A maker of machine-tool controls needs a small AC servo motor with a built-in absolute encoder. It will sell the motor to machine builders for the feed axes of milling machines and lathes. The axes are horizontal or balanced, so no holding brake is needed. The motor starts, stops and reverses all day and often holds position at standstill. It sits in coolant mist, and gearbox oil may reach the shaft.

The machines, cables and amplifier already exist, so the motor must fit them. After a power cut the axis must know its position. The motor must warn the amplifier before the winding overheats. A fitter must be able to exchange the encoder at the machine without realigning it to the motor.

This is a middle-priced industrial product. Cost matters, but a stopped machine costs its owner more than the motor.

| Item | Target or limit |
|---|---|
| Rated output | 0.5 kW at 3000 rpm on 2.4 A |
| Torque | 2.5 N·m stalled, continuous, on 3.7 A; 6 N·m peak on 9 A |
| Amplifier | three-phase, 137 V, 200 Hz at 3000 rpm |
| Load at shaft tip | 245 N across; 80 N inward |
| Machine face | 90 mm square; pilot 80 h7; four M6 on a 100 mm circle, put in from the motor's side |
| Shaft end | 14 h6, 25 mm long, plain |
| Room | 215 mm behind the face; 75 mm above the axis; otherwise within the 90 mm square |
| Mass | 5.5 kg at most |
| Encoder | 65,536 counts a turn; 5 V, 0.3 A; backup 6 V, 0.2 mA at most |
| Plugs | power: three phases and earth, two M4 screws 38 mm apart; signal: 15-pin D-sub, cover on two M3 50 mm apart |
| Protection | IP65 with both plugs fitted; 0 to 40 °C |
| Volume | 12,000 a year |

---

**What the ratings ask of the motor**

0.5 kW at 3000 rpm is 500 / 314 = 1.6 N·m. The amplifier's 200 Hz at that speed fixes eight poles: 120 × 200 / 3000. Stall on 3.7 A and peak on 9 A both call for about 0.68 N·m/A.

Stall sets the heat and the peak sets the magnets. The 245 N at the shaft tip sets the front bearing. The 80 N inward must not unseat the rotor.

**A cast body instead of a bare stack**

Bare square sheets clamped between brackets could use the full 90 mm. But coolant could then enter between the sheets, and the power box would need a sealed joint of its own. An extruded tube has the same trouble with the box.

I take a die-cast A380 housing with the box cast on. Its 80 mm bore costs 5 mm a side, and only the two end joints and the tie bolts' heads need sealant. At this volume the die pays. The corners are notched to R5.5 for the machine's M6 screws. Eight flutes in the bore let four tie bolts and the bracket bosses through.

Rearward from the face the lengths are 7 flange, 18 front end turns, 80 stack, 35 rear end turns and leads, 5 bracket and 48 encoder cap. That makes 193 mm.

**Torque from a 45 mm rotor**

A rotor 45 mm across and 80 mm long has a volume of 127 cm³. Stall asks for a gap shear of 2.5 / (2 × 0.000127) = 9.8 kPa, and the peak for 24 kPa. That is reasonable without forced cooling.

Surface magnets would need curved segments and a sleeve, and a 0.5 mm sleeve would double the 0.5 mm air gap. I bury plain 8 × 4 mm NdFeB blocks as spokes between iron poles, eight in each half of the core's length. A 9.5 g magnet at 16.8 mm radius pulls with only 16 N at 3000 rpm, which the sheet's iron holds. The end plates and pole pins are stainless 304, so that they do not short the poles.

The stator has 24 slots and 12 coils of 35 turns, four in series per phase, in star. Two 0.53 mm wires give 0.44 mm², so stall runs at 3.7 / 0.44 = 8.4 A/mm².

One slot per pole and phase winds easily but cogs. The poles are therefore arched to R14, and half the core is turned over. That staggers it by 7.5°, half a slot pitch.

Both cores are stamped from 0.5 mm M400-50A in progressive dies and bonded.

**Keeping the stator from turning**

The stack is 80.1 mm in an 80 mm bore. At 160 °C the housing opens by 80 × 21e-6 × 140 = 0.24 mm, so the stack slides in. At 120 °C in service aluminium outgrows steel by about 80 × 10e-6 × 100 = 0.08 mm, which takes most of the grip. Epoxy on the stack's back then holds the peak 6 N·m, at a shear of only 6 / (2π × 0.04² × 0.08) = 7,500 Pa. A tongue in a broached keyway clocks the winding to the frame.

**Shaft and bearings**

The front bearing sits 40 mm behind the tip and the bearings are 116 mm apart. The front one carries 245 × 156 / 116 = 330 N and the rear one 85 N. A 6003 in front and a 6201 behind suit these loads and the shaft.

At the 14 mm step the bending stress is 245 × 25 / 269 = 23 MPa. Even three times that, for the sharp step, is well under C45's fatigue strength of about 250 MPa. The shaft is turned and its fits ground. Its seal track must be hardened, which isn't in the model yet.

The front bearing is fixed and the rear one slides, so that the shaft can grow. A wave washer behind the rear bearing pushes the rotor forward with an estimated 124 N when hot. Against it stand 80 N of thrust and 13 N of rotor weight when the motor hangs, so the rotor should stay seated.

**An encoder that comes off whole**

A disc on the motor shaft would save two bearings and a coupling. But the shaft moves by tenths of a millimetre as the washer takes up play and as it warms, and the gap under the disc is only 0.3 mm. The disc would also have to be realigned at every exchange.

The encoder therefore has its own spindle in two 688 bearings, preloaded by a wave washer. Its glass disc has tracks of 1024, 1023 and 992 lines. Their phases give the angle at rest, and 1024 × 64 gives the 65,536 counts.

A slit PPS cross drives it through slots in both shaft ends. It takes up the offset and has no backlash. The zero is stored against the spindle's slot, and keys tie the motor's slot to the magnets. Three unevenly spaced screws allow one position only, so any encoder fits any motor.

The encoder housing is die cast and finished in one chucking where it matters. The dust ring, moulded in black PC, carries lamp and main board.

**Sealing and leads**

A nitrile lip seal faces the machine's oil. It runs at π × 0.017 × 50 = 2.7 m/s, where nitrile bears about 10 m/s. An O-ring seals the cap, and flat gaskets seal the sockets. The cap is moulded in PBT-GF30. Its lower half runs on as a hood with the D-sub in its flat top, so the signal cable leaves upward and not into the space behind.

Phase leads of 0.5 mm² end in a plug that passes through a window in the box's floor. Loops behind the end turns let it come 30 mm out, so the socket is connected outside the box. A 140 °C thermal switch on the end turns reports through the encoder. It sits in an insulating cup, because the encoder's 5 V must stay apart from the winding.

**Assembly and service**

1. Bond, line, wind and varnish the stator; slide it into the hot housing from the rear.
2. Fit the earth terminal and the power socket.
3. Build and balance the rotor, then add its bearings and the front bracket. Guide it in between centres, so that the magnets cannot pull it onto the teeth.
4. Add the rear bracket and tie bolts, then coupling, encoder and cap.

To exchange an encoder, the fitter takes off both plugs and four cap screws, draws the cap 20 mm back, lifts it 30 mm and unplugs the signal leads below its edge. With the cap away, the thermal switch is unplugged and three screws come out. The signal leads are folded in the hood so that they reach that far.

**Check against the brief**

- Rated output, stall and peak: not shown yet. An estimated 0.68 N·m/A gives 2.4, 3.7 and 8.8 A, within 3% of the limits; to be tested. So is the heat of a held axis, where one phase can take 3.7 × √2 = 5.2 A. Peak torque is expected only up to about 2400 rpm.
- Amplifier: 200 Hz met. The estimated voltage at rated load is 137 V, which leaves no margin; to be tested. If current or voltage runs over, the motor needs stronger magnets and fewer turns.
- Shaft load: met for strength. Seating has only 124 - 93 = 31 N to spare by estimate, and is to be tested; if it fails, the washer must be stronger. With a 6003 rating of about 6 kN and a combined load near 420 N, life is (6000 / 420)³ = 2,900 million turns. That is 16,000 h at full speed and full side load. The brief names no life, so the buyer must say whether this is enough; if not, a 6203 must go in, and the front bracket's 42 mm hub must grow to hold its 40 mm outer ring.
- Machine face and shaft end: met, at 90 mm square, 80 h7, four 6.6 mm holes on 100 mm, and 14 h6 × 25 mm. The M6 heads clear the body by a nominal 0.3 mm, so ordinary washers do not fit, and the casting's tolerance there is still to be set.
- Room: met once the motor is fitted, at 193 mm behind the face, 67.5 mm above the axis and 90 mm across.
- Mass: met by estimate, 4.8 of 5.5 kg.
- Encoder: counts met. After a power cut the tracks give the angle and the battery keeps the count of turns. This, the supply current and the backup current, estimated at 0.15 mA, are to be tested.
- Encoder exchange without realigning: met for the motor's phases, by the keyed slots and uneven screws. The slots also fit half a turn round, which is two whole electrical turns, so the machine's own zero must be set again. Drawing the cap 50 mm straight back would take it to 243 mm behind the face, past the 215 mm of room. It therefore goes back only 20 mm, to 193 + 20 = 213 mm. Its rim is then at 145 + 20 = 165 mm and clears the lamp's legs, which end at 164 mm. From there it rises 30 mm, to 45 + 30 = 75 mm above the axis. Its lower edge is then 15 mm below the axis and bares the signal leads' plug at 18.5 mm. The leads need about 55 of their 74 mm for this, so the cap is unplugged within the room. It then still stands behind the encoder, and both must leave the room upward or to one side. Before release the buyer must still confirm that its machines open there for service, and up to 225 mm behind the face for fitting: with its cap on, the motor takes 193 + 32 = 225 mm to go straight in or out, shaft and all.
- Overheat warning: provided; to be tested.
- Plugs: screws met, 38 and 50 mm apart. The contacts' layout and the encoder's data format are still to come from the buyer.
- IP65: to be tested. The weak spot is the power socket's gasket, whose band round the box's opening is only 1 mm wide. If it leaks, that ledge must be widened.
- 0 to 40 °C: to be tested. The shaft's rear end may reach about 96 °C at continuous stall, which is why the coupling is PPS and the encoder's chips must be 125 °C grades.
- Volume: 12,000 / 250 = 48 a day suits die casting, moulding and stamping; winding and assembly times are not worked out yet. Cost: not costed, and to be so before release.

design.py (build123d, millimetres) builds the pieces and their assembly, and ends with product, the parts list, where each made piece names the folder of its shop programs. Its other words: bodies: what moves as one, the first standing still; joins: how the copies of a body hold; joints: a tree, each at 0 in the pose drawn; cables: drawn only; order: each copy with the way it comes from, and how far; show: about six seconds of the product at work; stands: false if it is held, hung or bolted down; mounted: what a wall, door or bench holds; part_of: the larger machine; in_place: wound, tied or threaded where it sits; carries: the load of its use; yearly: how many are made in a year; spec: the ratings, loads, sizes and flows of such a product; drives: what moves each axis; tools: tool points with their payload. Part 1 of 2:

FILE: design.py
"""AC servo motor, 90 mm frame: 8 poles, 0.5 kW at 3000 rpm on 2.4 A, 2.5 N m stalled, with an optical absolute encoder.

Pieces are built about the motor's axis: z runs rearward from the mounting face, y is up.
"""
from functools import cache
from math import atan2, cos, degrees, radians, sin, sqrt, tan

from build123d import *


# Frame
FRAME = 90
HALF = FRAME / 2
LOBE, NOTCH_R, LOBE_R = 30, 5.5, 3  # the corner notches clear the heads of M6 mounting screws
STOCK = 0.5  # left on cast faces that are machined
EDGE = 0.5  # lead-in chamfers
CAST_R = 0.6  # inside corners of the die castings
BOLT_AT = (38, 23)  # each of the eight lobes holds a screw: tie bolts and cap screws take turns
BOSS_D, BOSS_H, BOSS_BLEND = 8, 7, 3.2
BORE, SPIGOT_D, SPIGOT_H, SPIGOT_BORE = 80, 79.98, 3, 73
TAP_DRILL = {2: 1.6, 2.5: 2.05, 3: 2.5, 4: 3.3}
PITCH = {2: 0.4, 2.5: 0.45, 3: 0.5, 4: 0.7}
CLEAR = {2.5: 2.8, 3: 3.4, 4: 4.5}
BOSS_THREAD, BOSS_DRILL, BOSS_CORE = 8, 9.5, 8.4

# Front bracket: flange 90 square, pilot 80 h7, PCD 100 for M6
FLANGE_T, FLANGE_CLIP = 7, 5
PILOT_D, PILOT_H = 80, 4
MOUNT_PCD, MOUNT_D = 100, 6.6
NOSE_D, NOSE_H = 41, 6
FRONT_BEARING = (17, 35, 10, 22.8)  # 6003: bore, outside, width, inner ring
FRONT_BEARING_Z = 3
FRONT_SEAT_END = FRONT_BEARING_Z + FRONT_BEARING[2]
FRONT_LIP_D, FRONT_HUB_D, FRONT_HUB_END, FRONT_FLOOR = 30, 42, 16, 0.5
FRONT_GROOVE = (37, 1.6)  # DIN 472, 35 mm bore
SEAL_W, SEAL_Z = 7, 0.2 - NOSE_H
RIB_W = 2.4

# Housing with power box
BODY_END = 140
CROWN = 0.6  # draft of the faces that the side cores leave, from the middle outward
CORE_DRAFT = 0.6
FLUTE_R, FLUTE_FLANK = 4.5, 22
SHOULDER_D, SHOULDER_W = 78.4, 1.5  # the stator's stop
KEYWAY_W, TONGUE_W, BORE_KEYWAY_R = 4, 3.9, 41.5  # the sheets' tongues clock the stator in the bore and the rotor on its shaft
BOX_FRONT, BOX_HALF, BOX_TOP, BOX_R, BOX_FOOT_R = 99, 17.2, 67.5, 2.2, 1.5
EAR_R, EAR_Y, EAR_TIP, EAR_FULL, EAR_SUNK, EAR_BLEND = 6.3, 55.5, 111.5, 127, 0.5, 1  # the pointed bosses take the power plug's screws
PLUG_SCREW_X, PLUG_THREAD, PLUG_DRILL = 19, 8, 12
MOUTH, MOUTH_R, MOUTH_Y, MOUTH_SEAT = (29, 18.6), 2.5, 55.8, 132.5
ROOM, ROOM_END = (26.4, 16), 102.5
SOCKET_SCREW_X, SOCKET_RIB_W, SOCKET_THREAD, SOCKET_DRILL = 9.5, 6.4, 6.5, 8
EARTH_Y, EARTH_Z, EARTH_RIB_W, EARTH_BARREL, EARTH_TURN = 57.8, 111, 6.8, 6, -36
EARTH_RING_T, EARTH_WASHER_T = 0.8, 0.5
WINDOW_D, WINDOW_Y, WINDOW_Z = 25, 38.2, (113, 126)  # the stator's plug passes up through the box's floor
GUARD_W, GUARD_T, GUARD_LEG, GUARD_Y = 12, 1, 4, (42.6, 48)  # on the window's rear edge
LEAD_WAY = (26, 42.8, 95)  # width, roof and front end of the room under the box, where the leads reach the end turns

# Rear bracket
REAR_T = 5
REAR_FACE = BODY_END + REAR_T
REAR_BEARING = (12, 32, 10, 18.4)  # 6201
REAR_BEARING_Z, WAVE_GAP = 119, 1.7  # the gap opens to 2.1 as the washer takes up the play of the front circlip and both bearings
REAR_SEAT_END = REAR_BEARING_Z + REAR_BEARING[2] + WAVE_GAP
REAR_HUB_D, REAR_HUB_Z, ENCODER_PILOT_D = 38, 118.5, 26
COLLAR_D, COLLAR_BORE, COLLAR_H = 75.1, 69, 4.5  # centres the cap
O_RING, O_GROOVE_Z, O_GROOVE_W = (73, 1.5), REAR_FACE + 1.2, 2
TIE_SINK_D, TIE_SINK = 7.6, 2.7
TIE_LENGTH, TIE_THREAD, TIE_SHANK, TIE_HEAD, TIE_SOCKET = 135, 14, 3.55, (7, 2.6), (3, 1.4)
GROMMET_AT, GROMMET_HOLE = (29, 210), 6  # radius, angle; the hole passes the thermal switch's plug

# Stator: 24 slots, 12 coils of 35 turns, two wires of 0.53 in hand, in star
STACK_Z, SHEET, SHEETS = 25, 0.5, 160
STACK = SHEET * SHEETS
STACK_END = STACK_Z + STACK
STACK_PLAY = 0.5  # a stack comes out up to one sheet long or short
STATOR_D, STATOR_BORE, STATOR_TONGUE_R = BORE + 0.1, 46, 41.2  # the housing is shrunk on at 160 C and bonded
SLOTS, TOOTH_W, SLOT_R, SLOT_MOUTH, SLOT_LIP = 24, 3.4, 2.5, 1.8, 23.8
SLOT_PITCH = 360 / SLOTS
SLOT_CENTRE = (SLOT_R + TOOTH_W / 2) / sin(radians(SLOT_PITCH / 2))
LINER_T, LINER_PLAY, LINER_OVER = 0.25, 0.02, 2
LINER_START, COIL_START, WEDGE_CENTRE, WEDGE_END = 24.05, 24.4, 24.5, 27  # liner and wedge lap: 2.9 of creepage from copper to iron
FILM = LINER_T + LINER_PLAY
WEDGE_R = WEDGE_CENTRE * sin(radians(SLOT_PITCH / 2)) - TOOTH_W / 2 - FILM - LINER_PLAY
COIL_SPAN = 3 * SLOT_PITCH
OUTER_TURN, OUTER_TIER = (34.7, 38.2), (2.5, 11.5)  # radii, and distances from the stack
INNER_TURN, INNER_TIER = (24.3, 34.4), (11.8, 15.6)
THERMAL_SWITCH, SWITCH_CUP_T, SWITCH_CUP_RIM, THERMAL_SLEEVE = (5, 10, 3), 0.6, 1, (2, 3, 24)

# Rotor: eight spokes of magnets between iron poles
# The poles are arched and the core's halves stand half a slot apart: it cogs 0.02 N m peak to peak, and ripples 2.5 % at rated torque.
POLES, ROTOR_D, ROTOR_BORE = 8, 45, 20
POLE_R, POLE_ARC, STAGGER = 14, 68, SLOT_PITCH / 2
MAGNET, MAGNET_IN, MAGNET_PLAY = (8, 4, STACK / 2 - STACK_PLAY), 12.8, 0.05
HUB_R, BARRIER, MAGNET_STOP = 11.3, ((11.3, 4.1), (12.5, 4.6), (13.25, 2.05)), 0.6
TONGUE_R = 8.4
PIN_D, PIN_HOLE, PIN_R = 3, 3.1, 17.5
PLATE_D, PLATE_BORE, PLATE_T = 44.6, 20.1, 2
DISC_SPRING, DISC_SPRING_H = (16.3, 31.5, 1.75), 1.95  # DIN 2093 A 31.5: 2.45 high when free, 3.7 kN as fitted

# Shaft: end 14 h6 x 25, its shoulder 1 proud of the seal's boss
SHAFT_TIP, SHAFT_D, SHAFT_STEP = -32, 14, -7
SEAL_TRACK_D, TIGHT = 16.92, 0.008  # the track is h11, and passes freely through the bearing; journals are k5
SHAFT_GROOVE = (16.2, 1.1)  # DIN 471, 17 mm shaft
ABUTMENT_D, SHAFT_COLLAR_D, SHAFT_COLLAR_W, CORE_SEAT_D = 21, 25, 3, ROTOR_BORE + 0.02  # the core is pressed on
SHAFT_COLLAR_END = STACK_Z - PLATE_T
CORE_SEAT_END = STACK_END + PLATE_T - 2 * STACK_PLAY
NUT_THREAD, NUT_PITCH, NUT_RELIEF = 16, 1, (14.4, 2)
KEYWAY_FLOOR, KEYWAY_START = 8.2, STACK_Z + 0.3
SHAFT_END, DRIVE_SLOT, SLOT_RELIEF = 132, (3, 3.5), (3.3, 1.9)  # width (H9), depth; the wider mouth leaves the coupling's tangs free but for their tips
FRONT_CENTRE, REAR_CENTRE = (3, 2.6), (8, 6.9)  # 60 degree centre holes: mouth, depth; the rear one keeps 3.4 of whole cone under the slot

# Encoder: it comes off as one unit, by three screws that are spaced unevenly, so that it fits one way only
COUPLING_D, COUPLING_T, COUPLING_PLAY, TANG, TANG_SLIT = 12, 2, 0.1, (3.07, 3.4), 1.4  # tangs within 0.02; the play opens to 0.25 a side under the wave washers
ENCODER_BEARING, ENCODER_BEARING_Z, ENCODER_WAVE_GAP = (8, 16, 5, 10.6), 139.5, 1.5  # two 688, back to back: a wave washer parts their outer rings
ENCODER_SEAT_D = ENCODER_BEARING[1] + 0.02  # the outer rings are bonded under that preload; the rear one lies on the lip, which fixes the gap under the disc
ENCODER_SEAT_END = ENCODER_BEARING_Z + 2 * ENCODER_BEARING[2] + ENCODER_WAVE_GAP
SPINDLE_GROOVE, SPINDLE_SHIM = (7.6, 0.9), (8, 10, 0.5)  # DIN 471, 8 mm shaft; the shim keeps the circlip's lugs off the outer ring
SPINDLE_CLIP_Z = ENCODER_BEARING_Z - SPINDLE_SHIM[2]
BASE_D, BASE_T, BASE_HUB_D, BASE_NOSE, BASE_LIP_D, BASE_LIP_END = 67, 4.5, 22, 137.5, 13.5, 152.1
BASE_PILOT_D, BASE_PILOT_H = 25.98, 2.5
BASE_FACE = REAR_FACE + BASE_T
BASE_SCREW_R, BASE_SCREW_ANGLES, BASE_NOTCH_R = 30, (55, 180, 300), 4.4
SPINDLE_Z = SHAFT_END + COUPLING_T + 2 * COUPLING_PLAY
SPINDLE_NECK_D, SPINDLE_FLANGE_D, SPINDLE_SPIGOT_D, SPINDLE_END = 10, 15, 7.7, 155  # the spigot leaves room to centre the disc on its pattern
DISC_D, DISC_BORE, DISC_T, DISC_Z, DISC_GAP, TRACK_R = 40, 8, 1, 153.6, 0.3, 17.5
RING_D, RING_WALL, RING_H = 50, 1.6, 7
RING_END = BASE_FACE + RING_H
RING_SCREW_R, RING_SCREW_ANGLES, RING_BOSS_D = 26, (30, 150, 270), 5.8
PEG_R, PEG_ANGLES, PEG_D, PEG_H, PEG_HOLE = 24.6, (0, 240), 2, 2, 2.2
LAMP_TUBE_D, LAMP_HOLE, LAMP_TUBE_Z, LAMP_Z = 7.6, 4.8, 155.2, 161
LAMP_CAN, LAMP_FLANGE, LAMP_LEGS = (4.7, 5.6), (5.4, 0.4), 2.5  # TO-46 with a lens
MAIN_BOARD_D, MAIN_BOARD_T, MAIN_EAR_R, LAMP_WINDOW = 51, 1.6, 3.5, 8.4
# The sensor board lies on a milled seat and swings on a dowel. Its screws stand outside the dust ring, so it is trimmed on the live signal and then locked.
SENSOR_BOARD_T, SENSOR_HALF, SENSOR_TIP, SENSOR_Y, SENSOR_R, SENSOR_PLAY = 1.6, 12, 6.5, (12.6, 30, 33), 3, 0.4
SENSOR_SCREW, SENSOR_SCREW_HOLE = (9, 27), 2.5
DOWEL, DOWEL_AT, DOWEL_HOLE = (2, 6), (-7.5, TRACK_R), 2.05
DOWEL_RIDGE = (0.03, 0.3)  # height, width; the dowel is a grooved pin, which can't work out of its hole toward the disc
DETECTOR = (5, 5, 2.5)
SENSOR_TOP = DISC_Z - DISC_GAP - DETECTOR[2]
SENSOR_SEAT = SENSOR_TOP - SENSOR_BOARD_T
SOCKET_H, SH_PITCH, GH_PITCH = 4.25, 1, 1.25  # the boards' keyed sockets, JST SH and GH
SOCKETS = {"signal": (0, -18.5), "sensor": (-11.3, 13.5), "lamp": (9.5, 17.5), "thermal": (-16.5, -10)}
SENSOR_SOCKET = (0, 29)

# Cap
CAP_RIM, CAP_WALL, CAP_DRAFT = 3, 2.5, 1
CAP_BORE, DRUM_D, DRUM_END, DRUM_R, CAP_BLEND = 75.4, 80.6, 170, 1.2, 0.8
HOOD_D, HOOD_END, HOOD_TOP, HOOD_DRAFT, HOOD_R = 78.8, 193, -3, 2.5, 0.8
CAP_BOSS_END, CAP_BOSS_W, CAP_SINK_D, CAP_SEAT = 152.5, 12.2, 7.6, 148.3
DSUB_Z, DSUB_SCREW_X, DSUB_FLANGE, DSUB_WINDOW = 183, 16.65, (39.2, 12.5), (27, 10.2)  # D-sub, shell A
DSUB_SHELL, DSUB_SHELL_R, DSUB_WALL = (25.25, 8.36), 2.2, 0.4  # inside the pin shell, IEC 60807
WELL, WELL_FLOOR, WELL_WALL = (43, 15), -7.5, 2
DSUB_SPACER_D, DSUB_THREAD = 4, 5
INSERT_X, INSERT_D, INSERT_H = 25, 4, 4  # for the signal plug's cover

# Gasket and labels
GASKET_T, GASKET_SQUEEZED, GASKET_PLAY, SOCKET_BODY, SOCKET_BODY_R = 1, 0.8, 0.3, (9.6, 11.6), 1
SOCKET_Z, SOCKET_FLANGE_T, SOCKET_TAIL, SOCKET_SPACER_D, CONTACT_PITCH = MOUTH_SEAT + GASKET_SQUEEZED, 2, 6, 4.4, 5
PLUG, PLUG_OUT, PLUG_PITCH, PLUG_BARB = (7.6, 9, 8.5), 3, 3, (3, 0.5, 2)  # the stator's plug, in the socket's tail
LABEL_T, LABEL, LABEL_R, LABEL_Z = 0.2, (52, 65), 0.5, 24
CAP_LABEL_R, CAP_LABEL_Z, CAP_LABEL_W, CAP_LABEL_ANGLE = 40.18, 153, 13.5, 81


def slope(angle):
    return tan(radians(angle))


def polar(r, angle):
    return r * cos(radians(angle)), r * sin(radians(angle))


def quarters(x, y):
    """A point and its three copies, a quarter turn apart."""
    return [(x, y), (-y, x), (-x, -y), (y, -x)]


def level(z):
    return Plane.XY.offset(z)


def over_hood(y):
    """A plane that looks up, on the signal socket's axis."""
    return Plane((0, y, DSUB_Z), x_dir=(1, 0, 0), z_dir=(0, 1, 0))


CAP_SCREWS = quarters(*BOLT_AT)
TIE_BOLTS = quarters(*BOLT_AT[::-1])
MOUNT_HOLES = quarters(*polar(MOUNT_PCD / 2, 45))
BASE_SCREWS = [polar(BASE_SCREW_R, a) for a in BASE_SCREW_ANGLES]
RING_SCREWS = [polar(RING_SCREW_R, a) for a in RING_SCREW_ANGLES]
GROMMET = polar(*GROMMET_AT)
PEGS = [polar(PEG_R, a) for a in PEG_ANGLES]
SENSOR_SCREWS = [(side * SENSOR_SCREW[0], SENSOR_SCREW[1]) for side in (1, -1)]
PLUG_SCREWS = [(side * PLUG_SCREW_X, EAR_Y) for side in (1, -1)]
SOCKET_SCREWS = [(side * SOCKET_SCREW_X, MOUTH_Y) for side in (1, -1)]
SLOT_ANGLES = [(k + 0.5) * SLOT_PITCH for k in range(SLOTS)]
POLE_PINS = [polar(PIN_R, (k + 0.5) * 360 / POLES) for k in range(POLES)]
MAGNET_ANGLES = [STAGGER / 2 + k * 360 / POLES for k in range(POLES)]


# Sketches and features that several pieces share

def outline(points, plane=Plane.XY):
    """A polygon; a third number rounds that corner."""
    if sum(a[0] * b[1] - a[1] * b[0] for a, b in zip(points, [*points[1:], points[0]])) < 0:
        points = points[::-1]
    with BuildSketch(plane) as sketch:
        Polygon(*[p[:2] for p in points], align=None)
        for x, y, radius in (p for p in points if len(p) == 3):
            fillet(sketch.vertices().sort_by_distance((x, y, 0))[0], radius)
    return sketch.sketch


def section(points):
    """Half a section through the axis, as (radius, z)."""
    return outline(points, Plane.XZ)


def mirrored(points):
    return [*points, *[(p[0], -p[1], *p[2:]) for p in reversed(points)]]


def panel(size, radius, plane, at=(0, 0)):
    with BuildSketch(plane) as sketch:
        with Locations(at):
            RectangleRounded(*size, radius)
    return sketch.sketch


def circles(d, places, plane):
    with BuildSketch(plane) as sketch:
        with Locations(*places):
            Circle(d / 2)
    return sketch.sketch


def drafted(sketch, amount, angle):
    """An extrusion whose walls lean in by the angle (out, if it is negative) as they leave the sketch."""
    plane = Plane(sketch.faces()[0])
    with BuildPart() as part:
        for face in sketch.faces():
            prism = extrude(face, amount, mode=Mode.PRIVATE).solid()
            walls = [f for f in prism.faces() if abs(f.normal_at().dot(plane.z_dir)) < 0.5]
            add(prism.draft(walls, plane, angle if amount > 0 else -angle))
    return part.part


def body_outline(z, draft=0.0, inset=0.0):
    """The square with notched corners; its top, bottom and shelves fall away from the middle by the draft."""
    half, lobe = HALF - inset, LOBE - inset
    quarter = [(lobe, half - lobe * slope(draft), LOBE_R - inset), (lobe, lobe, NOTCH_R + inset), (half, lobe - (half - lobe) * slope(draft), LOBE_R - inset)]
    right = mirrored(quarter)
    ridge = [(0, half)] if draft else []
    return outline([*ridge, *right, *[(x, -y) for x, y in ridge], *[(-x, -y, r) for x, y, r in right]], level(z))


def spigot_outline(z, bosses, grow=0.0):
    """A bracket's spigot, blended into its four screw bosses; grown by a cutter's radius it is that cutter's path."""
    ring, boss, blend = SPIGOT_D / 2 + grow, BOSS_D / 2 + grow, BOSS_BLEND - grow
    with BuildSketch(level(z)) as sketch:
        with BuildLine():
            ends = []
            for centre in map(Vector, bosses):
                along = ((ring + blend) ** 2 - (boss + blend) ** 2 + centre.length ** 2) / (2 * centre.length)
                out = centre.normalized()
                blends = [out * along + out.rotate(Axis.Z, side) * sqrt((ring + blend) ** 2 - along ** 2) for side in (-90, 90)]
                feet = [b.normalized() * ring for b in blends]
                necks = [centre + (b - centre).normalized() * boss for b in blends]
                RadiusArc(feet[0], necks[0], blend)
                ThreePointArc(necks[0], centre + out * boss, necks[1])
                RadiusArc(necks[1], feet[1], blend)
                ends.append(feet)
            for here, following in zip(ends, ends[1:] + ends[:1]):
                RadiusArc(here[1], following[0], -ring)
        make_face()
    return sketch.sketch


def tapped_hole(size, thread, drill):
    """A blind hole under z = 0: the thread, the tap drill's further depth and its point."""
    core = TAP_DRILL[size] / 2
    with BuildPart() as hole:
        revolve(section([(0, 0), (size / 2, 0), (size / 2, -thread), (core, -thread), (core, -drill), (0, -drill - core / slope(70))]))
    return hole.part


def rib(inner, outer, z, height):
    """A radial rib along +x that stands on the level z."""
    with BuildPart() as part:
        add(drafted(panel((outer - inner, RIB_W + 2 * abs(height) * slope(3)), 0.8, level(z), ((inner + outer) / 2, 0)), height, 3))
    return part.part


# Front bracket: die cast, turned from the front in one chucking, milled behind

FRONT_TURNED = [(HALF + 16, 0), (PILOT_D / 2, 0), (PILOT_D / 2, -PILOT_H + EDGE), (PILOT_D / 2 - EDGE, -PILOT_H), (NOSE_D / 2, -PILOT_H),
                (NOSE_D / 2, -NOSE_H + EDGE), (NOSE_D / 2 - EDGE, -NOSE_H)]
FRONT_BORED = [(FRONT_BEARING[1] / 2 + EDGE, -NOSE_H), (FRONT_BEARING[1] / 2, -NOSE_H + 2 * EDGE), (FRONT_BEARING[1] / 2, FRONT_SEAT_END),
               (FRONT_LIP_D / 2, FRONT_SEAT_END)]


@cache
def front_bracket_casting():
    back, seat = FLANGE_T + STOCK, FRONT_BEARING[1] / 2 - STOCK
    with BuildPart() as part:
        corner = [(HALF, HALF - FLANGE_CLIP, 2), (HALF - FLANGE_CLIP, HALF, 2)]
        flange = [(*quarters(x, y)[k], r) for k in range(4) for x, y, r in corner]
        add(drafted(outline(flange, level(back)), -back - STOCK, 1))
        add(drafted(circles(PILOT_D + 2 * STOCK + 0.2, [(0, 0)], level(-STOCK)), -PILOT_H, 2))
        add(drafted(circles(NOSE_D + 2 * STOCK, [(0, 0)], level(-PILOT_H - STOCK)), PILOT_H - NOSE_H, 3))
        fillet(part.edges().filter_by(lambda e: e.is_closed).sort_by(SortBy.LENGTH)[1::2], CAST_R)
        add(drafted(spigot_outline(back, TIE_BOLTS, STOCK), SPIGOT_H - STOCK, 3))
        add(drafted(circles(BOSS_D + 0.7, TIE_BOLTS, level(FLANGE_T + SPIGOT_H)), BOSS_H - SPIGOT_H + STOCK, 2))
        add(drafted(circles(TAP_DRILL[4] - 0.2, TIE_BOLTS, level(FLANGE_T + BOSS_H + STOCK)), -BOSS_CORE, 1.5), mode=Mode.SUBTRACT)
        # The room for the end turns, the bearing's hub and eight ribs
        rim = FLANGE_T + SPIGOT_H
        revolve(section([(0, FRONT_FLOOR), (SPIGOT_BORE / 2 - 0.6, FRONT_FLOOR, 1.5), (SPIGOT_BORE / 2, rim), (0, rim)]), mode=Mode.SUBTRACT)
        hub = FRONT_HUB_D / 2
        revolve(section([(0, 0), (hub + 3, 0), (hub + 3, FRONT_FLOOR), (hub + 0.7, FRONT_FLOOR, 1.5), (hub, FRONT_HUB_END, 1), (0, FRONT_HUB_END)]))
        with PolarLocations(0, 8):
            add(rib(hub - 1, SPIGOT_BORE / 2 + 1.5, FRONT_FLOOR - 0.5, FLANGE_T - 0.5))
        fillet(part.edges(Select.NEW), CAST_R)
        revolve(section([(0, -NOSE_H - STOCK), (seat + 0.2, -NOSE_H - STOCK), (seat - 0.55, FRONT_SEAT_END - STOCK, CAST_R), (FRONT_LIP_D / 2, FRONT_SEAT_END - STOCK),
                         (FRONT_LIP_D / 2 + 0.2, FRONT_HUB_END), (0, FRONT_HUB_END)]), mode=Mode.SUBTRACT)
    return part.part


def spigot_cut(face, way, bosses):
    """What the cutter takes from round a bracket's spigot; way is +1 if the spigot points rearward."""
    tip = face + way * SPIGOT_H
    with BuildPart() as part:
        extrude(circles(2 * FRAME, [(0, 0)], level(face)), way * (BOSS_H + 1))
        extrude(spigot_outline(face, bosses), way * BOSS_H, mode=Mode.SUBTRACT)
        extrude(circles(SPIGOT_BORE, [(0, 0)], level(face)), way * (BOSS_H + 1), mode=Mode.SUBTRACT)
    return part.part


def make_front_bracket():
    with BuildPart() as part:
        add(front_bracket_casting())
        outside = -NOSE_H - 2 * STOCK
        revolve(section([*FRONT_TURNED, *FRONT_BORED, (0, FRONT_SEAT_END), (0, outside), (FRONT_TURNED[0][0], outside)]), mode=Mode.SUBTRACT)
        extrude(circles(FRONT_GROOVE[0], [(0, 0)], level(FRONT_BEARING_Z)), -FRONT_GROOVE[1], mode=Mode.SUBTRACT)
        add(spigot_cut(FLANGE_T, 1, TIE_BOLTS), mode=Mode.SUBTRACT)
        extrude(circles(MOUNT_D, MOUNT_HOLES, level(0)), FLANGE_T, mode=Mode.SUBTRACT)
        with Locations(*[(x, y, FLANGE_T + BOSS_H) for x, y in TIE_BOLTS]):
            add(tapped_hole(4, BOSS_THREAD, BOSS_DRILL), mode=Mode.SUBTRACT)
    return part.part


# Housing: die cast between two side cores, bored for the stator and both spigots, its keyway broached

@cache
def housing_outside():
    front, back = FLANGE_T - STOCK, BODY_END + STOCK
    with BuildPart() as part:
        extrude(body_outline(front, CROWN), back - front)
        split(bisect_by=Plane.YZ, keep=Keep.TOP)
        with BuildPart() as box:
            side = [(HALF - 2, BOX_FRONT), (BOX_TOP, BOX_FRONT, BOX_R + 0.6), (BOX_TOP, back + 5), (HALF - 2, back + 5)]
            add(drafted(outline(side, Plane.YZ), BOX_HALF, CROWN))
            wall = box.faces().sort_by(Axis.X)[-1]
            fillet([e for e in wall.edges() if e.center().Y > HALF and e.center().Z < back], BOX_R)
            split(bisect_by=level(back), keep=Keep.BOTTOM)
        foot = [e for e in part.edges() if all(abs(v.Y - HALF) < 0.3 and v.X < BOX_HALF + 0.1 and v.Z > BOX_FRONT - 0.1 for v in e.vertices())
                and e.center().X > 0.1 and e.center().Z < back - 0.1]
        fillet(foot, BOX_FOOT_R)
        with BuildPart(mode=Mode.PRIVATE) as ear:
            revolve(section([(0, EAR_TIP), (0.3, EAR_TIP), (EAR_R, EAR_FULL, 12), (EAR_R, back), (0, back)]).rotate(Axis.Z, 180))
        with Locations((BOX_HALF - EAR_SUNK, EAR_Y)):
            add(ear.part)
        fillet([e for e in part.edges(Select.NEW) if e.center().Z < back - 0.1], EAR_BLEND)
        mirror(about=Plane.YZ)
    return part.part


def flute(z, inset):
    """A groove in the bore, along +x: eight of them keep the lobes' walls even and let the tie bolts and bosses in."""
    centre, r, foot = Vector(BOLT_AT).length, FLUTE_R - inset, BORE / 2 - 3
    u, v = polar(r, 90 - FLUTE_FLANK)
    mouth = v + (centre + u - foot) * slope(FLUTE_FLANK)
    with BuildSketch(level(z)) as sketch:
        with BuildLine():
            Polyline((centre + u, v), (foot - 1, mouth + slope(FLUTE_FLANK)), (foot - 1, -mouth - slope(FLUTE_FLANK)), (centre + u, -v))
            ThreePointArc((centre + u, -v), (centre + r, 0), (centre + u, v))
        make_face()
    return sketch.sketch


def bore_core(mouth, end, radius, draft):
    inset = abs(end - mouth) * slope(draft)
    with BuildPart() as part:
        revolve(section([(0, mouth), (radius, mouth), (radius - inset, end), (0, end)]))
        groove = loft([flute(mouth, 0), flute(end, inset)], ruled=True, mode=Mode.PRIVATE)
        with Locations(*[Rot(0, 0, degrees(atan2(y, x))) for x, y in CAP_SCREWS + TIE_BOLTS]):
            add(groove)
    return part.part


@cache
def housing_front_core():
    return bore_core(FLANGE_T - STOCK, STACK_Z - STOCK, SHOULDER_D / 2 + 0.4, 2)


@cache
def housing_rear_core():
    back = BODY_END + STOCK
    with BuildPart() as part:
        add(bore_core(back, STACK_Z - STOCK, BORE / 2 - 0.25, CORE_DRAFT))
        add(drafted(panel((LEAD_WAY[0], 12), 2.5, level(back), (0, LEAD_WAY[1] - 6)), LEAD_WAY[2] - back, 1))
    return part.part


def box_room(ribs):
    """The room in the power box, with ribs (screw, way to the wall, width) that take the screws."""
    with BuildSketch(level(MOUTH_SEAT)) as sketch:
        add(panel(ROOM, 2, Plane.XY, (0, MOUTH_Y)))
        for screw, way, width in ribs:
            SlotCenterPoint(Vector(screw) + Vector(way) * width, screw, width, mode=Mode.SUBTRACT)
        for screw, way, width in ribs:
            fillet([v for v in sketch.vertices() if (Vector(v) - Vector(screw)).length < width and (Vector(v) - Vector(screw)).dot(Vector(way)) > 1], 1.7)
    return sketch.sketch


@cache
def box_core():
    socket_ribs = [(screw, (side, 0), SOCKET_RIB_W) for screw, side in zip(SOCKET_SCREWS, (1, -1))]
    with BuildPart() as part:
        add(drafted(box_room([*socket_ribs, ((0, EARTH_Y), (0, 1), EARTH_RIB_W)]), ROOM_END - MOUTH_SEAT, 1.8))
        fillet(part.edges().group_by(Axis.Z)[0], CAST_R)
        add(drafted(box_room(socket_ribs), EARTH_Z - MOUTH_SEAT, 1.8))
        add(drafted(panel(MOUTH, MOUTH_R, level(MOUTH_SEAT), (0, MOUTH_Y)), BODY_END + STOCK - MOUTH_SEAT, -3))
        add(drafted(circles(TAP_DRILL[4] - 0.2, PLUG_SCREWS, level(BODY_END + STOCK)), 1 - PLUG_DRILL, 1.5))
    return part.part


def bored(face, end):
    """The housing's bore from one of its faces inward, with its lead-in."""
    way = 1 if end > face else -1
    return [(BORE / 2 + EDGE, face), (BORE / 2, face + way * EDGE), (BORE / 2, end)]


HOUSING_FRONT_BORED = bored(FLANGE_T, STACK_Z - SHOULDER_W)  # clears the end turns by 1.7
HOUSING_REAR_BORED = bored(BODY_END, STACK_Z)


def make_housing():
    with BuildPart() as part:
        add(housing_outside())
        for core in (housing_front_core(), housing_rear_core(), box_core()):
            add(core, mode=Mode.SUBTRACT)
        split(bisect_by=level(FLANGE_T), keep=Keep.TOP)
        split(bisect_by=level(BODY_END), keep=Keep.BOTTOM)
        for bore in (HOUSING_FRONT_BORED, HOUSING_REAR_BORED):
            revolve(section([(0, bore[0][1]), *bore, (0, bore[-1][1])]), mode=Mode.SUBTRACT)
        with Locations(*[(x, y, BODY_END) for x, y in PLUG_SCREWS]):
            add(tapped_hole(4, PLUG_THREAD, PLUG_DRILL), mode=Mode.SUBTRACT)
        with Locations(*[(x, y, MOUTH_SEAT) for x, y in SOCKET_SCREWS]):
            add(tapped_hole(3, SOCKET_THREAD, SOCKET_DRILL), mode=Mode.SUBTRACT)
        with Locations((0, EARTH_Y, EARTH_Z)):
            add(tapped_hole(4, SOCKET_THREAD, SOCKET_DRILL), mode=Mode.SUBTRACT)
        extrude(circles(WINDOW_D, [(0, WINDOW_Y)], level(WINDOW_Z[0])), WINDOW_Z[1] - WINDOW_Z[0], mode=Mode.SUBTRACT)
        extrude(outline(mirrored([(0, KEYWAY_W / 2), (BORE_KEYWAY_R, KEYWAY_W / 2)])), BODY_END, mode=Mode.SUBTRACT)
    return part.part


# Rear bracket: die cast, turned behind, milled and bored in front

REAR_TURNED = [(HALF + 10, REAR_FACE), (COLLAR_D / 2, REAR_FACE), (COLLAR_D / 2, REAR_FACE + COLLAR_H - 0.7), (COLLAR_D / 2 - 0.4, REAR_FACE + COLLAR_H),
               (COLLAR_BORE / 2, REAR_FACE + COLLAR_H), (COLLAR_BORE / 2, REAR_FACE), (ENCODER_PILOT_D / 2 + EDGE, REAR_FACE), (ENCODER_PILOT_D / 2, REAR_FACE - EDGE),
               (ENCODER_PILOT_D / 2, REAR_SEAT_END)]
REAR_BORED = [(REAR_BEARING[1] / 2, REAR_SEAT_END), (REAR_BEARING[1] / 2, REAR_HUB_Z + EDGE), (REAR_BEARING[1] / 2 + EDGE, REAR_HUB_Z)]


@cache
def rear_bracket_casting():
    front, back, top = BODY_END - STOCK, REAR_FACE + STOCK, REAR_FACE + COLLAR_H + STOCK
    hub, seat, pilot = REAR_HUB_D / 2, REAR_BEARING[1] / 2 - STOCK, ENCODER_PILOT_D / 2 - STOCK
    with BuildPart() as part:
        add(drafted(body_outline(front), back - front, 1))
        revolve(section([(COLLAR_BORE / 2 - STOCK - 0.2, back), (COLLAR_D / 2 + STOCK + 0.1, back), (COLLAR_D / 2 + STOCK - 0.1, top), (COLLAR_BORE / 2 - STOCK + 0.1, top)]))
        fillet(part.edges().filter_by_position(Axis.Z, back, back).filter_by(lambda e: e.is_closed), CAST_R)
        add(drafted(spigot_outline(front, CAP_SCREWS, STOCK), STOCK - SPIGOT_H, 3))
        rim = BODY_END - SPIGOT_H
        add(drafted(circles(BOSS_D + 0.7, CAP_SCREWS, level(rim)), SPIGOT_H - BOSS_H - STOCK, 2))
        revolve(section([(0, BODY_END), (SPIGOT_BORE / 2 - 0.3, BODY_END, 1), (SPIGOT_BORE / 2, rim), (0, rim)]), mode=Mode.SUBTRACT)
        revolve(section([(0, BODY_END + 1), (hub + 3, BODY_END + 1), (hub + 3, BODY_END), (hub + 0.5, BODY_END, 1.5), (hub - 0.3, REAR_HUB_Z, 0.8), (0, REAR_HUB_Z)]))
        with PolarLocations(0, 4, 45):
            add(rib(hub - 1, SPIGOT_BORE / 2 + 1.5, BODY_END + 0.5, 0.6 - SPIGOT_H))
        fillet(part.edges(Select.NEW), CAST_R)
        revolve(section([(0, REAR_HUB_Z), (seat + 0.2, REAR_HUB_Z), (seat - 0.35, REAR_SEAT_END - STOCK, CAST_R), (pilot - 0.45, REAR_SEAT_END - STOCK),
                         (pilot + 0.2, back), (0, back)]), mode=Mode.SUBTRACT)
    return part.part


def make_rear_bracket():
    with BuildPart() as part:
        add(rear_bracket_casting())
        outside = REAR_FACE + COLLAR_H + 2 * STOCK
        revolve(section([*REAR_TURNED, *REAR_BORED, (0, REAR_HUB_Z), (0, outside), (REAR_TURNED[0][0], outside)]), mode=Mode.SUBTRACT)
        root, groove_end = O_RING[0] / 2, O_GROOVE_Z + O_GROOVE_W
        revolve(section([(root, O_GROOVE_Z), (COLLAR_D / 2 + 1, O_GROOVE_Z), (COLLAR_D / 2 + 1, groove_end), (root, groove_end)]), mode=Mode.SUBTRACT)
        add(spigot_cut(BODY_END, -1, CAP_SCREWS), mode=Mode.SUBTRACT)
        with Locations(*[(x, y, REAR_FACE) for x, y in CAP_SCREWS]):
            add(tapped_hole(4, BOSS_THREAD, BOSS_DRILL), mode=Mode.SUBTRACT)
        extrude(circles(CLEAR[4], TIE_BOLTS, level(REAR_FACE)), -REAR_T, mode=Mode.SUBTRACT)
        extrude(circles(TIE_SINK_D, TIE_BOLTS, level(REAR_FACE)), -TIE_SINK, mode=Mode.SUBTRACT)
        extrude(circles(3, BASE_SCREWS, level(REAR_FACE)), -REAR_T, mode=Mode.SUBTRACT)
        extrude(circles(GROMMET_HOLE, [GROMMET], level(REAR_FACE)), -REAR_T, mode=Mode.SUBTRACT)
    return part.part


def make_tie_bolt():
    """Headed from wire, with a low socket head; the rolled M4 thread stands proud of the shank."""
    shank, head = TIE_SHANK / 2, TIE_HEAD[0] / 2
    with BuildPart() as part:
        revolve(section([(0, -TIE_LENGTH), (2, -TIE_LENGTH), (2, TIE_THREAD - TIE_LENGTH), (shank, TIE_THREAD - TIE_LENGTH), (shank, 0), (head, 0), (head, TIE_HEAD[1]), (0, TIE_HEAD[1])]))
        with BuildSketch(level(TIE_HEAD[1])):
            RegularPolygon(TIE_SOCKET[0] / 2, 6, major_radius=False)
        extrude(amount=-TIE_SOCKET[1], mode=Mode.SUBTRACT)
    return part.part


# Stator

def slot_half_width(u, inset=0.0):
    """Half a slot's width at the distance u from the axis; the teeth have parallel flanks."""
    return u * slope(SLOT_PITCH / 2) - (TOOTH_W / 2 + inset) / cos(radians(SLOT_PITCH / 2))


def slot_shape(inset, start, z=0):
    """A slot along +x, from start out to its round bottom, narrowed by inset."""
    u, v = polar(SLOT_R - inset, 90 + SLOT_PITCH / 2)
    with BuildSketch(level(z)) as sketch:
        with BuildLine():
            Polyline((SLOT_CENTRE + u, v), (start, slot_half_width(start, inset)), (start, -slot_half_width(start, inset)), (SLOT_CENTRE + u, -v))
            ThreePointArc((SLOT_CENTRE + u, -v), (SLOT_CENTRE + SLOT_R - inset, 0), (SLOT_CENTRE + u, v))
        make_face()
    return sketch.sketch


SLOT = mirrored([(STATOR_BORE / 2 - 0.7, SLOT_MOUTH / 2, 0.25), (SLOT_LIP, SLOT_MOUTH / 2, 0.25), (SLOT_LIP, slot_half_width(SLOT_LIP), 0.25),
                 (SLOT_CENTRE + SLOT_R, slot_half_width(SLOT_CENTRE + SLOT_R), SLOT_R - 0.01)])


def make_stator_lamination():
    with BuildPart() as part:
        with BuildSketch():
            Circle(STATOR_D / 2)
            with Locations((STATOR_TONGUE_R - 2, 0)):
                RectangleRounded(4, TONGUE_W, 0.3)
            Circle(STATOR_BORE / 2, mode=Mode.SUBTRACT)
            with PolarLocations(0, SLOTS, SLOT_ANGLES[0]):
                add(outline(SLOT), mode=Mode.SUBTRACT)
        extrude(amount=SHEET)
    return part.part


def make_slot_liner():
    # The liner's ends stand 2 mm proud of the stack instead of being cuffed
    with BuildPart() as part:
        extrude(slot_shape(LINER_PLAY, LINER_START, -LINER_OVER), STACK + 2 * LINER_OVER)
        extrude(slot_shape(FILM, SLOT_LIP, -LINER_OVER), STACK + 2 * LINER_OVER, mode=Mode.SUBTRACT)
    return part.part


def wedge_shape(radius, end):
    """A round nose toward the slot's mouth, with flanks that follow the teeth out to end."""
    u, v = polar(radius, 90 + SLOT_PITCH / 2)
    half = v + (end - WEDGE_CENTRE - u) * slope(SLOT_PITCH / 2)
    with BuildSketch(level(-LINER_OVER)) as sketch:
        with BuildLine():
            Polyline((WEDGE_CENTRE + u, -v), (end, -half), (end, half), (WEDGE_CENTRE + u, v))
            ThreePointArc((WEDGE_CENTRE + u, v), (WEDGE_CENTRE - radius, 0), (WEDGE_CENTRE + u, -v))
        make_face()
    return sketch.sketch


def make_slot_wedge():
    """A cap of the liner's film: its nose bears on the teeth's lips, and its legs lie inside the liner's."""
    with BuildPart() as part:
        extrude(wedge_shape(WEDGE_R, WEDGE_END), STACK + 2 * LINER_OVER)
        extrude(wedge_shape(WEDGE_R - LINER_T, WEDGE_END + 1), STACK + 2 * LINER_OVER, mode=Mode.SUBTRACT)
    return part.part


def coil(turn, tier):
    """One coil as a bundle: two sides three slots apart, and an end turn at each end of the stack."""
    # The phase paper between the tiers and the lacing of the end turns aren't drawn
    middle, inset = STACK / 2, FILM + LINER_PLAY
    with BuildPart() as part:
        bridge = [(turn[0], STACK + tier[0], 1), (turn[1], STACK + tier[0], 1), (turn[1], STACK + tier[1], 1.6), (turn[0], STACK + tier[1], 1.6)]
        revolve(section(bridge).rotate(Axis.Z, -COIL_SPAN / 2 - 2), revolution_arc=COIL_SPAN + 4)
        knee = [(COIL_START + 0.2, STACK + tier[0] + 0.2), (turn[1] - 0.4, STACK + tier[0] + 0.2), (turn[1] - 0.4, STACK + tier[1] - 0.2, 1.5),
                (COIL_START + 0.2, STACK + tier[1] - 0.2, 0.85 * (tier[1] - tier[0]))]
        for angle in (-COIL_SPAN / 2, COIL_SPAN / 2):
            for side in (slot_shape(inset, WEDGE_END + 0.1, middle), slot_shape(inset + FILM, COIL_START, middle)):
                extrude(side.rotate(Axis.Z, angle), middle + tier[0] + 1.4)
            extrude(section(knee).rotate(Axis.Z, angle), SLOT_R - 0.1, both=True)
        mirror(about=level(middle))
    return part.part


def make_outer_coil():
    return coil(OUTER_TURN, OUTER_TIER)


def make_inner_coil():
    return coil(INNER_TURN, INNER_TIER)


def make_thermal_switch():
    with BuildPart() as part:
        extrude(panel(THERMAL_SWITCH[:2], 1.5, Plane.XY), THERMAL_SWITCH[2])
        fillet(part.edges().group_by(Axis.Z)[-1], 1)
    return part.part


def make_switch_cup():
    """With the sleeve on the leads, it is the reinforced insulation between the winding and the encoder's 5 V. It is potted to its rim."""
    with BuildPart() as part:
        extrude(panel([size + 2 * SWITCH_CUP_T for size in THERMAL_SWITCH[:2]], 1.5 + SWITCH_CUP_T, Plane.XY), SWITCH_CUP_T + THERMAL_SWITCH[2] + SWITCH_CUP_RIM)
        extrude(panel([size + 0.04 for size in THERMAL_SWITCH[:2]], 1.5, level(SWITCH_CUP_T)), THERMAL_SWITCH[2] + SWITCH_CUP_RIM, mode=Mode.SUBTRACT)
    return part.part


# Rotor

POCKET_HALF = MAGNET[1] / 2 + MAGNET_PLAY
POCKET = mirrored([(MAGNET_IN - MAGNET_PLAY, MAGNET_STOP, 0.25), (HUB_R, MAGNET_STOP, 0.3), *[(u, v, 0.3) for u, v in BARRIER],
                   (MAGNET_IN + MAGNET[0] + MAGNET_PLAY, POCKET_HALF, 0.25)])


POLE_APEX = ROTOR_D / 2 - POLE_R + POLE_R / cos(radians(POLE_ARC / 2))
POLE_VALLEY = POLE_APEX * cos(radians(POLE_ARC / 2)) / cos(radians(POLE_ARC / 2 - 180 / POLES))
ROTOR_OUTLINE = [corner for a in MAGNET_ANGLES for corner in ((*polar(POLE_VALLEY, a), 1), (*polar(POLE_APEX, a + 180 / POLES), POLE_R))]


def rotor_bore():
    with BuildSketch() as sketch:
        Circle(ROTOR_BORE / 2)
        with Locations((0, TONGUE_R + 2)):
            RectangleRounded(TONGUE_W, 4, 0.3, mode=Mode.SUBTRACT)
    return sketch.sketch


def make_rotor_lamination():
    """The poles stand a quarter slot off the tongue and the pins. The rear half of the core is turned over, which staggers it."""
    with BuildPart() as part:
        with BuildSketch():
            add(outline(ROTOR_OUTLINE))
            add(rotor_bore(), mode=Mode.SUBTRACT)
            with PolarLocations(0, POLES, MAGNET_ANGLES[0]):
                add(outline(POCKET), mode=Mode.SUBTRACT)
            with Locations(*POLE_PINS):
                Circle(PIN_HOLE / 2, mode=Mode.SUBTRACT)
        extrude(amount=SHEET)
    return part.part


def make_rotor_end_plate():
    with BuildPart() as part:
        with BuildSketch():
            Circle(PLATE_D / 2)
            Circle(PLATE_BORE / 2, mode=Mode.SUBTRACT)
            with Locations(*POLE_PINS):
                Circle(PIN_HOLE / 2, mode=Mode.SUBTRACT)
        extrude(amount=PLATE_T)
    return part.part


def make_pole_pin():
    with BuildPart() as part:
        extrude(circles(PIN_D, [(0, 0)], Plane.XY), STACK + 2 * PLATE_T)
    return part.part


def make_magnet():
    with BuildPart() as part:
        with BuildSketch() as block:
            Rectangle(*MAGNET[:2])
            chamfer(block.vertices(), 0.2)
        extrude(amount=MAGNET[2])
    return part.part


JOURNALS = (FRONT_BEARING[0] + TIGHT, REAR_BEARING[0] + TIGHT)
SHAFT_COLLAR_Z = SHAFT_COLLAR_END - SHAFT_COLLAR_W
THREAD_START = CORE_SEAT_END + NUT_RELIEF[1]


def shaft_front(grind=0.0):
    """The shaft's outline from its tip to the collar; grind is the stock on the ground diameters."""
    end, track, journal = SHAFT_D / 2 + grind, SEAL_TRACK_D / 2 + grind, JOURNALS[0] / 2 + grind
    return [(SHAFT_D / 2 - EDGE, SHAFT_TIP), (end, SHAFT_TIP + EDGE + grind), (end, SHAFT_STEP), (track - grind - EDGE, SHAFT_STEP), (track, SHAFT_STEP + 1.4 + 2 * grind),
            (track, FRONT_BEARING_Z), (journal, FRONT_BEARING_Z + EDGE), (journal, FRONT_SEAT_END), (ABUTMENT_D / 2, FRONT_SEAT_END),
            (ABUTMENT_D / 2, SHAFT_COLLAR_Z), (SHAFT_COLLAR_D / 2, SHAFT_COLLAR_Z), (SHAFT_COLLAR_D / 2, SHAFT_COLLAR_END)]


def shaft_rear(grind=0.0):
    """The same from its rear end to the collar."""
    journal, thread, seat = JOURNALS[1] / 2 + grind, NUT_THREAD / 2, CORE_SEAT_D / 2
    return [(journal - grind - EDGE, SHAFT_END), (journal, SHAFT_END - EDGE - grind), (journal, REAR_BEARING_Z), (thread - 0.7, REAR_BEARING_Z), (thread, REAR_BEARING_Z - 0.7),
            (thread, CORE_SEAT_END), (seat - EDGE, CORE_SEAT_END), (seat + grind, CORE_SEAT_END - EDGE - grind), (seat + grind, SHAFT_COLLAR_END), (SHAFT_COLLAR_D / 2, SHAFT_COLLAR_END)]


def groove(root, z, width):
    """A groove's section, from its root diameter outward."""
    return section([(root / 2, z), (root / 2 + 1.5, z), (root / 2 + 1.5, z + width), (root / 2, z + width)])


def make_shaft():
    with BuildPart() as part:
        revolve(section([(0, SHAFT_TIP + FRONT_CENTRE[1]), (FRONT_CENTRE[0] / 2, SHAFT_TIP), *shaft_front(), *shaft_rear()[-2::-1],
                         (REAR_CENTRE[0] / 2, SHAFT_END), (0, SHAFT_END - REAR_CENTRE[1])]))
        revolve(groove(SHAFT_GROOVE[0], FRONT_BEARING_Z - SHAFT_GROOVE[1], SHAFT_GROOVE[1]), mode=Mode.SUBTRACT)
        revolve(groove(NUT_RELIEF[0], CORE_SEAT_END, NUT_RELIEF[1]), mode=Mode.SUBTRACT)
        with BuildSketch(Plane((0, KEYWAY_FLOOR, 0), x_dir=(0, 0, 1), z_dir=(0, 1, 0))):
            SlotCenterPoint(((KEYWAY_START + THREAD_START) / 2, 0), (THREAD_START, 0), KEYWAY_W)
        extrude(amount=KEYWAY_W, mode=Mode.SUBTRACT)
        with Locations((0, 0, SHAFT_END)):
            for width, depth in (DRIVE_SLOT, SLOT_RELIEF):
                Box(NUT_THREAD, width, 2 * depth, mode=Mode.SUBTRACT)
    return part.part


# Encoder

def make_coupling():
    """An Oldham cross: its two tangs slide in the slots of the two shafts. They are slit, and their tips spring against the flanks, so it has no backlash."""
    with BuildPart() as part:
        add(drafted(circles(COUPLING_D, [(0, 0)], Plane.XY), COUPLING_T, 2))
        extrude(panel((COUPLING_D - 1.5, TANG[0]), 0.5, Plane.XY), -TANG[1])
        extrude(panel((TANG[0], ENCODER_BEARING[0]), 0.5, level(COUPLING_T)), TANG[1])
        chamfer(part.edges().group_by(Axis.Z)[0] + part.edges().group_by(Axis.Z)[-1], 0.3)
        for plane, root, way in ((Plane.YZ, 0, -1), (Plane.XZ, COUPLING_T, 1)):
            with BuildSketch(plane):
                SlotCenterPoint((0, root + way * TANG[1]), (0, root + way * (TANG_SLIT / 2 + 0.1)), TANG_SLIT)
            extrude(amount=COUPLING_D, both=True, mode=Mode.SUBTRACT)
    return part.part


BASE_TURNED = [(BASE_D / 2 + 1, REAR_FACE), (BASE_PILOT_D / 2, REAR_FACE), (BASE_PILOT_D / 2, REAR_FACE - BASE_PILOT_H + EDGE), (BASE_PILOT_D / 2 - EDGE, REAR_FACE - BASE_PILOT_H),
               (BASE_HUB_D / 2, REAR_FACE - BASE_PILOT_H), (BASE_HUB_D / 2, BASE_NOSE)]
BASE_BORED = [(ENCODER_SEAT_D / 2 + 0.3, BASE_NOSE), (ENCODER_SEAT_D / 2, BASE_NOSE + 0.3), (ENCODER_SEAT_D / 2, ENCODER_SEAT_END), (BASE_LIP_D / 2, ENCODER_SEAT_END)]

@cache
def encoder_housing_casting():
    face, nose, seat, hub = REAR_FACE - STOCK, BASE_NOSE - STOCK, ENCODER_BEARING[1] / 2 - STOCK, BASE_HUB_D / 2
    pilot, step = BASE_PILOT_D / 2 + STOCK, REAR_FACE - BASE_PILOT_H - STOCK
    with BuildPart() as part:
        revolve(section([(seat + 0.2, nose), (hub + 0.3, nose), (hub + 0.5, step), (pilot - 0.1, step), (pilot + 0.1, face), (BASE_D / 2, face), (BASE_D / 2 - 0.2, BASE_FACE, 0.5),
                         (hub + 0.1, BASE_FACE, 0.8), (hub - 0.1, BASE_LIP_END, 0.5), (BASE_LIP_D / 2 + 0.2, BASE_LIP_END), (BASE_LIP_D / 2, ENCODER_SEAT_END - STOCK),
                         (seat - 0.4, ENCODER_SEAT_END - STOCK)]))
        with BuildSketch(level(face), mode=Mode.PRIVATE) as pad:
            SlotCenterPoint(polar(GROMMET_AT[0] + 3, GROMMET_AT[1]), GROMMET, 2 * BASE_NOTCH_R)
        add(drafted(pad.sketch, BASE_FACE - face, -4), mode=Mode.SUBTRACT)
    return part.part


def make_encoder_housing():
    with BuildPart() as part:
        add(encoder_housing_casting())
        outside = BASE_NOSE - 2 * STOCK
        revolve(section([*BASE_TURNED, *BASE_BORED, (0, ENCODER_SEAT_END), (0, outside), (BASE_TURNED[0][0], outside)]), mode=Mode.SUBTRACT)
        extrude(panel((2 * (SENSOR_HALF + SENSOR_PLAY), BASE_D), SENSOR_R, level(SENSOR_SEAT), (0, SENSOR_Y[0] - SENSOR_PLAY + BASE_D / 2)), BASE_T, mode=Mode.SUBTRACT)
        for d, places in ((CLEAR[3], BASE_SCREWS), (2.5, RING_SCREWS), (2, SENSOR_SCREWS), (DOWEL[0], [DOWEL_AT]), (PEG_HOLE, PEGS)):
            extrude(circles(d, places, level(REAR_FACE)), BASE_T, mode=Mode.SUBTRACT)
    return part.part


SPINDLE_D = ENCODER_BEARING[0]  # js5, a light push fit that leaves the small bearings their clearance
SPINDLE = [(SPINDLE_D / 2 - 0.3, SPINDLE_Z), (SPINDLE_D / 2, SPINDLE_Z + 0.3), (SPINDLE_D / 2, ENCODER_SEAT_END), (SPINDLE_NECK_D / 2, ENCODER_SEAT_END), (SPINDLE_NECK_D / 2, DISC_Z - 1),
           (SPINDLE_FLANGE_D / 2, DISC_Z - 1), (SPINDLE_FLANGE_D / 2, DISC_Z), (SPINDLE_SPIGOT_D / 2, DISC_Z), (SPINDLE_SPIGOT_D / 2, SPINDLE_END - 0.3), (SPINDLE_SPIGOT_D / 2 - 0.3, SPINDLE_END)]


def make_encoder_shaft():
    with BuildPart() as part:
        revolve(section([(0, SPINDLE_Z), *SPINDLE, (0, SPINDLE_END)]))
        revolve(groove(SPINDLE_GROOVE[0], SPINDLE_CLIP_Z - SPINDLE_GROOVE[1], SPINDLE_GROOVE[1]), mode=Mode.SUBTRACT)
        with Locations((0, 0, SPINDLE_Z)):
            for width, depth in (DRIVE_SLOT, SLOT_RELIEF):
                Box(width, SPINDLE_FLANGE_D, 2 * depth, mode=Mode.SUBTRACT)
    return part.part


def make_code_disc():
    """Three tracks of 1024, 1023 and 992 lines. Their phases differ at every angle, so they give the angle at rest, and with it the poles' position."""
    with BuildPart() as part:
        with BuildSketch():
            Circle(DISC_D / 2)
            Circle(DISC_BORE / 2, mode=Mode.SUBTRACT)
        extrude(amount=DISC_T)
    return part.part


def make_dust_ring():
    """Keeps dust off the disc, carries the main board, and holds the lamp over the track."""
    outer, inner, lean = RING_D / 2, RING_D / 2 - RING_WALL, RING_H * slope(1)
    with BuildPart() as part:
        revolve(section([(inner + lean, BASE_FACE), (outer - lean, BASE_FACE), (outer, RING_END), (inner, RING_END)]))
        add(drafted(circles(RING_BOSS_D, RING_SCREWS, level(RING_END)), -RING_H, 1))
        add(drafted(circles(PEG_D + 1.2, PEGS, level(RING_END)), -RING_H, 1))
        add(drafted(circles(PEG_D, PEGS, level(BASE_FACE)), -PEG_H, 3))
        add(drafted(panel((LAMP_TUBE_D + 2, inner + 1 - TRACK_R), 0.5, level(RING_END), (0, (inner + 1 + TRACK_R) / 2)), LAMP_TUBE_Z - RING_END, 1))
        add(drafted(circles(LAMP_TUBE_D, [(0, TRACK_R)], level(RING_END)), LAMP_TUBE_Z - RING_END, 1))
        add(drafted(circles(LAMP_TUBE_D, [(0, TRACK_R)], level(RING_END)), LAMP_Z - RING_END, 1))
        extrude(circles(LAMP_HOLE, [(0, TRACK_R)], level(LAMP_Z)), LAMP_TUBE_Z - LAMP_Z, mode=Mode.SUBTRACT)
        add(drafted(circles(CLEAR[2.5], RING_SCREWS, level(RING_END)), -RING_H, -0.5), mode=Mode.SUBTRACT)
        with Locations((0, outer, BASE_FACE)):  # the sensor board passes under the ring
            Box(2 * (SENSOR_HALF + SENSOR_PLAY), RING_D / 2, 2 * (SENSOR_TOP + 0.3 - BASE_FACE), mode=Mode.SUBTRACT)
    return part.part


def main_board_outline():
    with BuildSketch() as sketch:
        Circle(MAIN_BOARD_D / 2)
        with Locations(*RING_SCREWS):
            Circle(MAIN_EAR_R)
        fillet([v for v in sketch.vertices() if min((Vector(v) - Vector(p)).length for p in RING_SCREWS) < MAIN_EAR_R + 0.01
                and abs(Vector(v).length - MAIN_BOARD_D / 2) < 0.01], 1)
        with Locations((0, TRACK_R)):
            Circle(LAMP_WINDOW / 2, mode=Mode.SUBTRACT)
    return sketch.sketch


def make_main_board():
    with BuildPart() as part:
        extrude(main_board_outline(), MAIN_BOARD_T)
        extrude(circles(2.7, RING_SCREWS, Plane.XY), MAIN_BOARD_T, mode=Mode.SUBTRACT)
    return part.part


def sensor_board_outline():
    right = [(SENSOR_HALF, SENSOR_Y[0], SENSOR_R), (SENSOR_HALF, SENSOR_Y[1], 1), (SENSOR_TIP, SENSOR_Y[2], 1)]
    return outline([*right, *[(-x, y, r) for x, y, r in reversed(right)]])


def make_sensor_board():
    with BuildPart() as part:
        extrude(sensor_board_outline(), SENSOR_BOARD_T)
        for d, places in ((SENSOR_SCREW_HOLE, SENSOR_SCREWS), (DOWEL_HOLE, [DOWEL_AT])):
            extrude(circles(d, places, Plane.XY), SENSOR_BOARD_T, mode=Mode.SUBTRACT)
    return part.part


def make_detector():
    """Its window is flush with its top, and reads all three tracks."""
    with BuildPart() as part:
        extrude(panel(DETECTOR[:2], 0.2, Plane.XY), DETECTOR[2])
        chamfer(part.edges().group_by(Axis.Z)[-1], 0.15)
    return part.part


# Cap: a drum over the encoder; its lower half runs on as a hood for the signal socket

def hood(inset, start):
    """The hood from start to its end; with an inset, the room inside it."""
    def half_round(z):
        run = z - DRUM_END
        with BuildSketch(level(z)) as sketch:
            Circle(HOOD_D / 2 - inset - run * slope(HOOD_DRAFT))
            with Locations((0, HOOD_TOP - inset - run * slope(CAP_DRAFT / 2) + HALF)):
                Rectangle(FRAME, FRAME, mode=Mode.SUBTRACT)
            fillet(sketch.vertices().group_by(Axis.Y)[-1], HOOD_R)
        return sketch.sketch

    with BuildPart() as part:
        loft([half_round(start), half_round(HOOD_END - inset)], ruled=True)
    return part.part


@cache
def cap_outside():
    rim, radius = REAR_FACE + CAP_RIM, DRUM_D / 2
    with BuildPart() as part:
        add(drafted(body_outline(REAR_FACE), CAP_RIM, CAP_DRAFT))
        revolve(section([(0, rim - 1), (radius + 1, rim - 1), (radius + 1, rim), (radius, rim, CAP_BLEND), (radius - (DRUM_END - rim) * slope(CAP_DRAFT), DRUM_END, DRUM_R), (0, DRUM_END)]))
        edge = CAP_RIM * slope(CAP_DRAFT) + 0.05
        boss = [(HALF - edge, LOBE - edge, LOBE_R), (LOBE + 2.5, LOBE - edge, 1), (LOBE + 2.5, LOBE - CAP_BOSS_W, 1), (HALF - edge, LOBE - CAP_BOSS_W, 5)]
        block = drafted(outline(boss, level(rim)), CAP_BOSS_END - rim, CAP_DRAFT)
        block = block.fillet(CAP_BLEND, block.edges().group_by(Axis.Z)[-1])
        with PolarLocations(0, 4):
            add(block)
        add(hood(0, DRUM_END - 2))
    return part.part


@cache
def cap_room():
    roof = DRUM_END - CAP_WALL
    with BuildPart() as part:
        revolve(section([(0, REAR_FACE), (CAP_BORE / 2 + EDGE, REAR_FACE), (CAP_BORE / 2, REAR_FACE + EDGE), (CAP_BORE / 2 - (roof - REAR_FACE) * slope(CAP_DRAFT), roof, 0.8), (0, roof)]))
        add(hood(CAP_WALL, roof - 1))
        # The socket's well and the two pads for the inserts run back to the end wall, so that the core draws.
        start, end = DSUB_Z - WELL[1] / 2 - WELL_WALL, HOOD_END
        for half, floor in ((WELL[0] / 2 + WELL_WALL, WELL_FLOOR - WELL_WALL), (INSERT_X + INSERT_D, HOOD_TOP - INSERT_H - 1.4)):
            add(drafted(panel((2 * half, 10), 1, level(start), (0, floor + 5)), end - start, -0.5), mode=Mode.SUBTRACT)
    return part.part
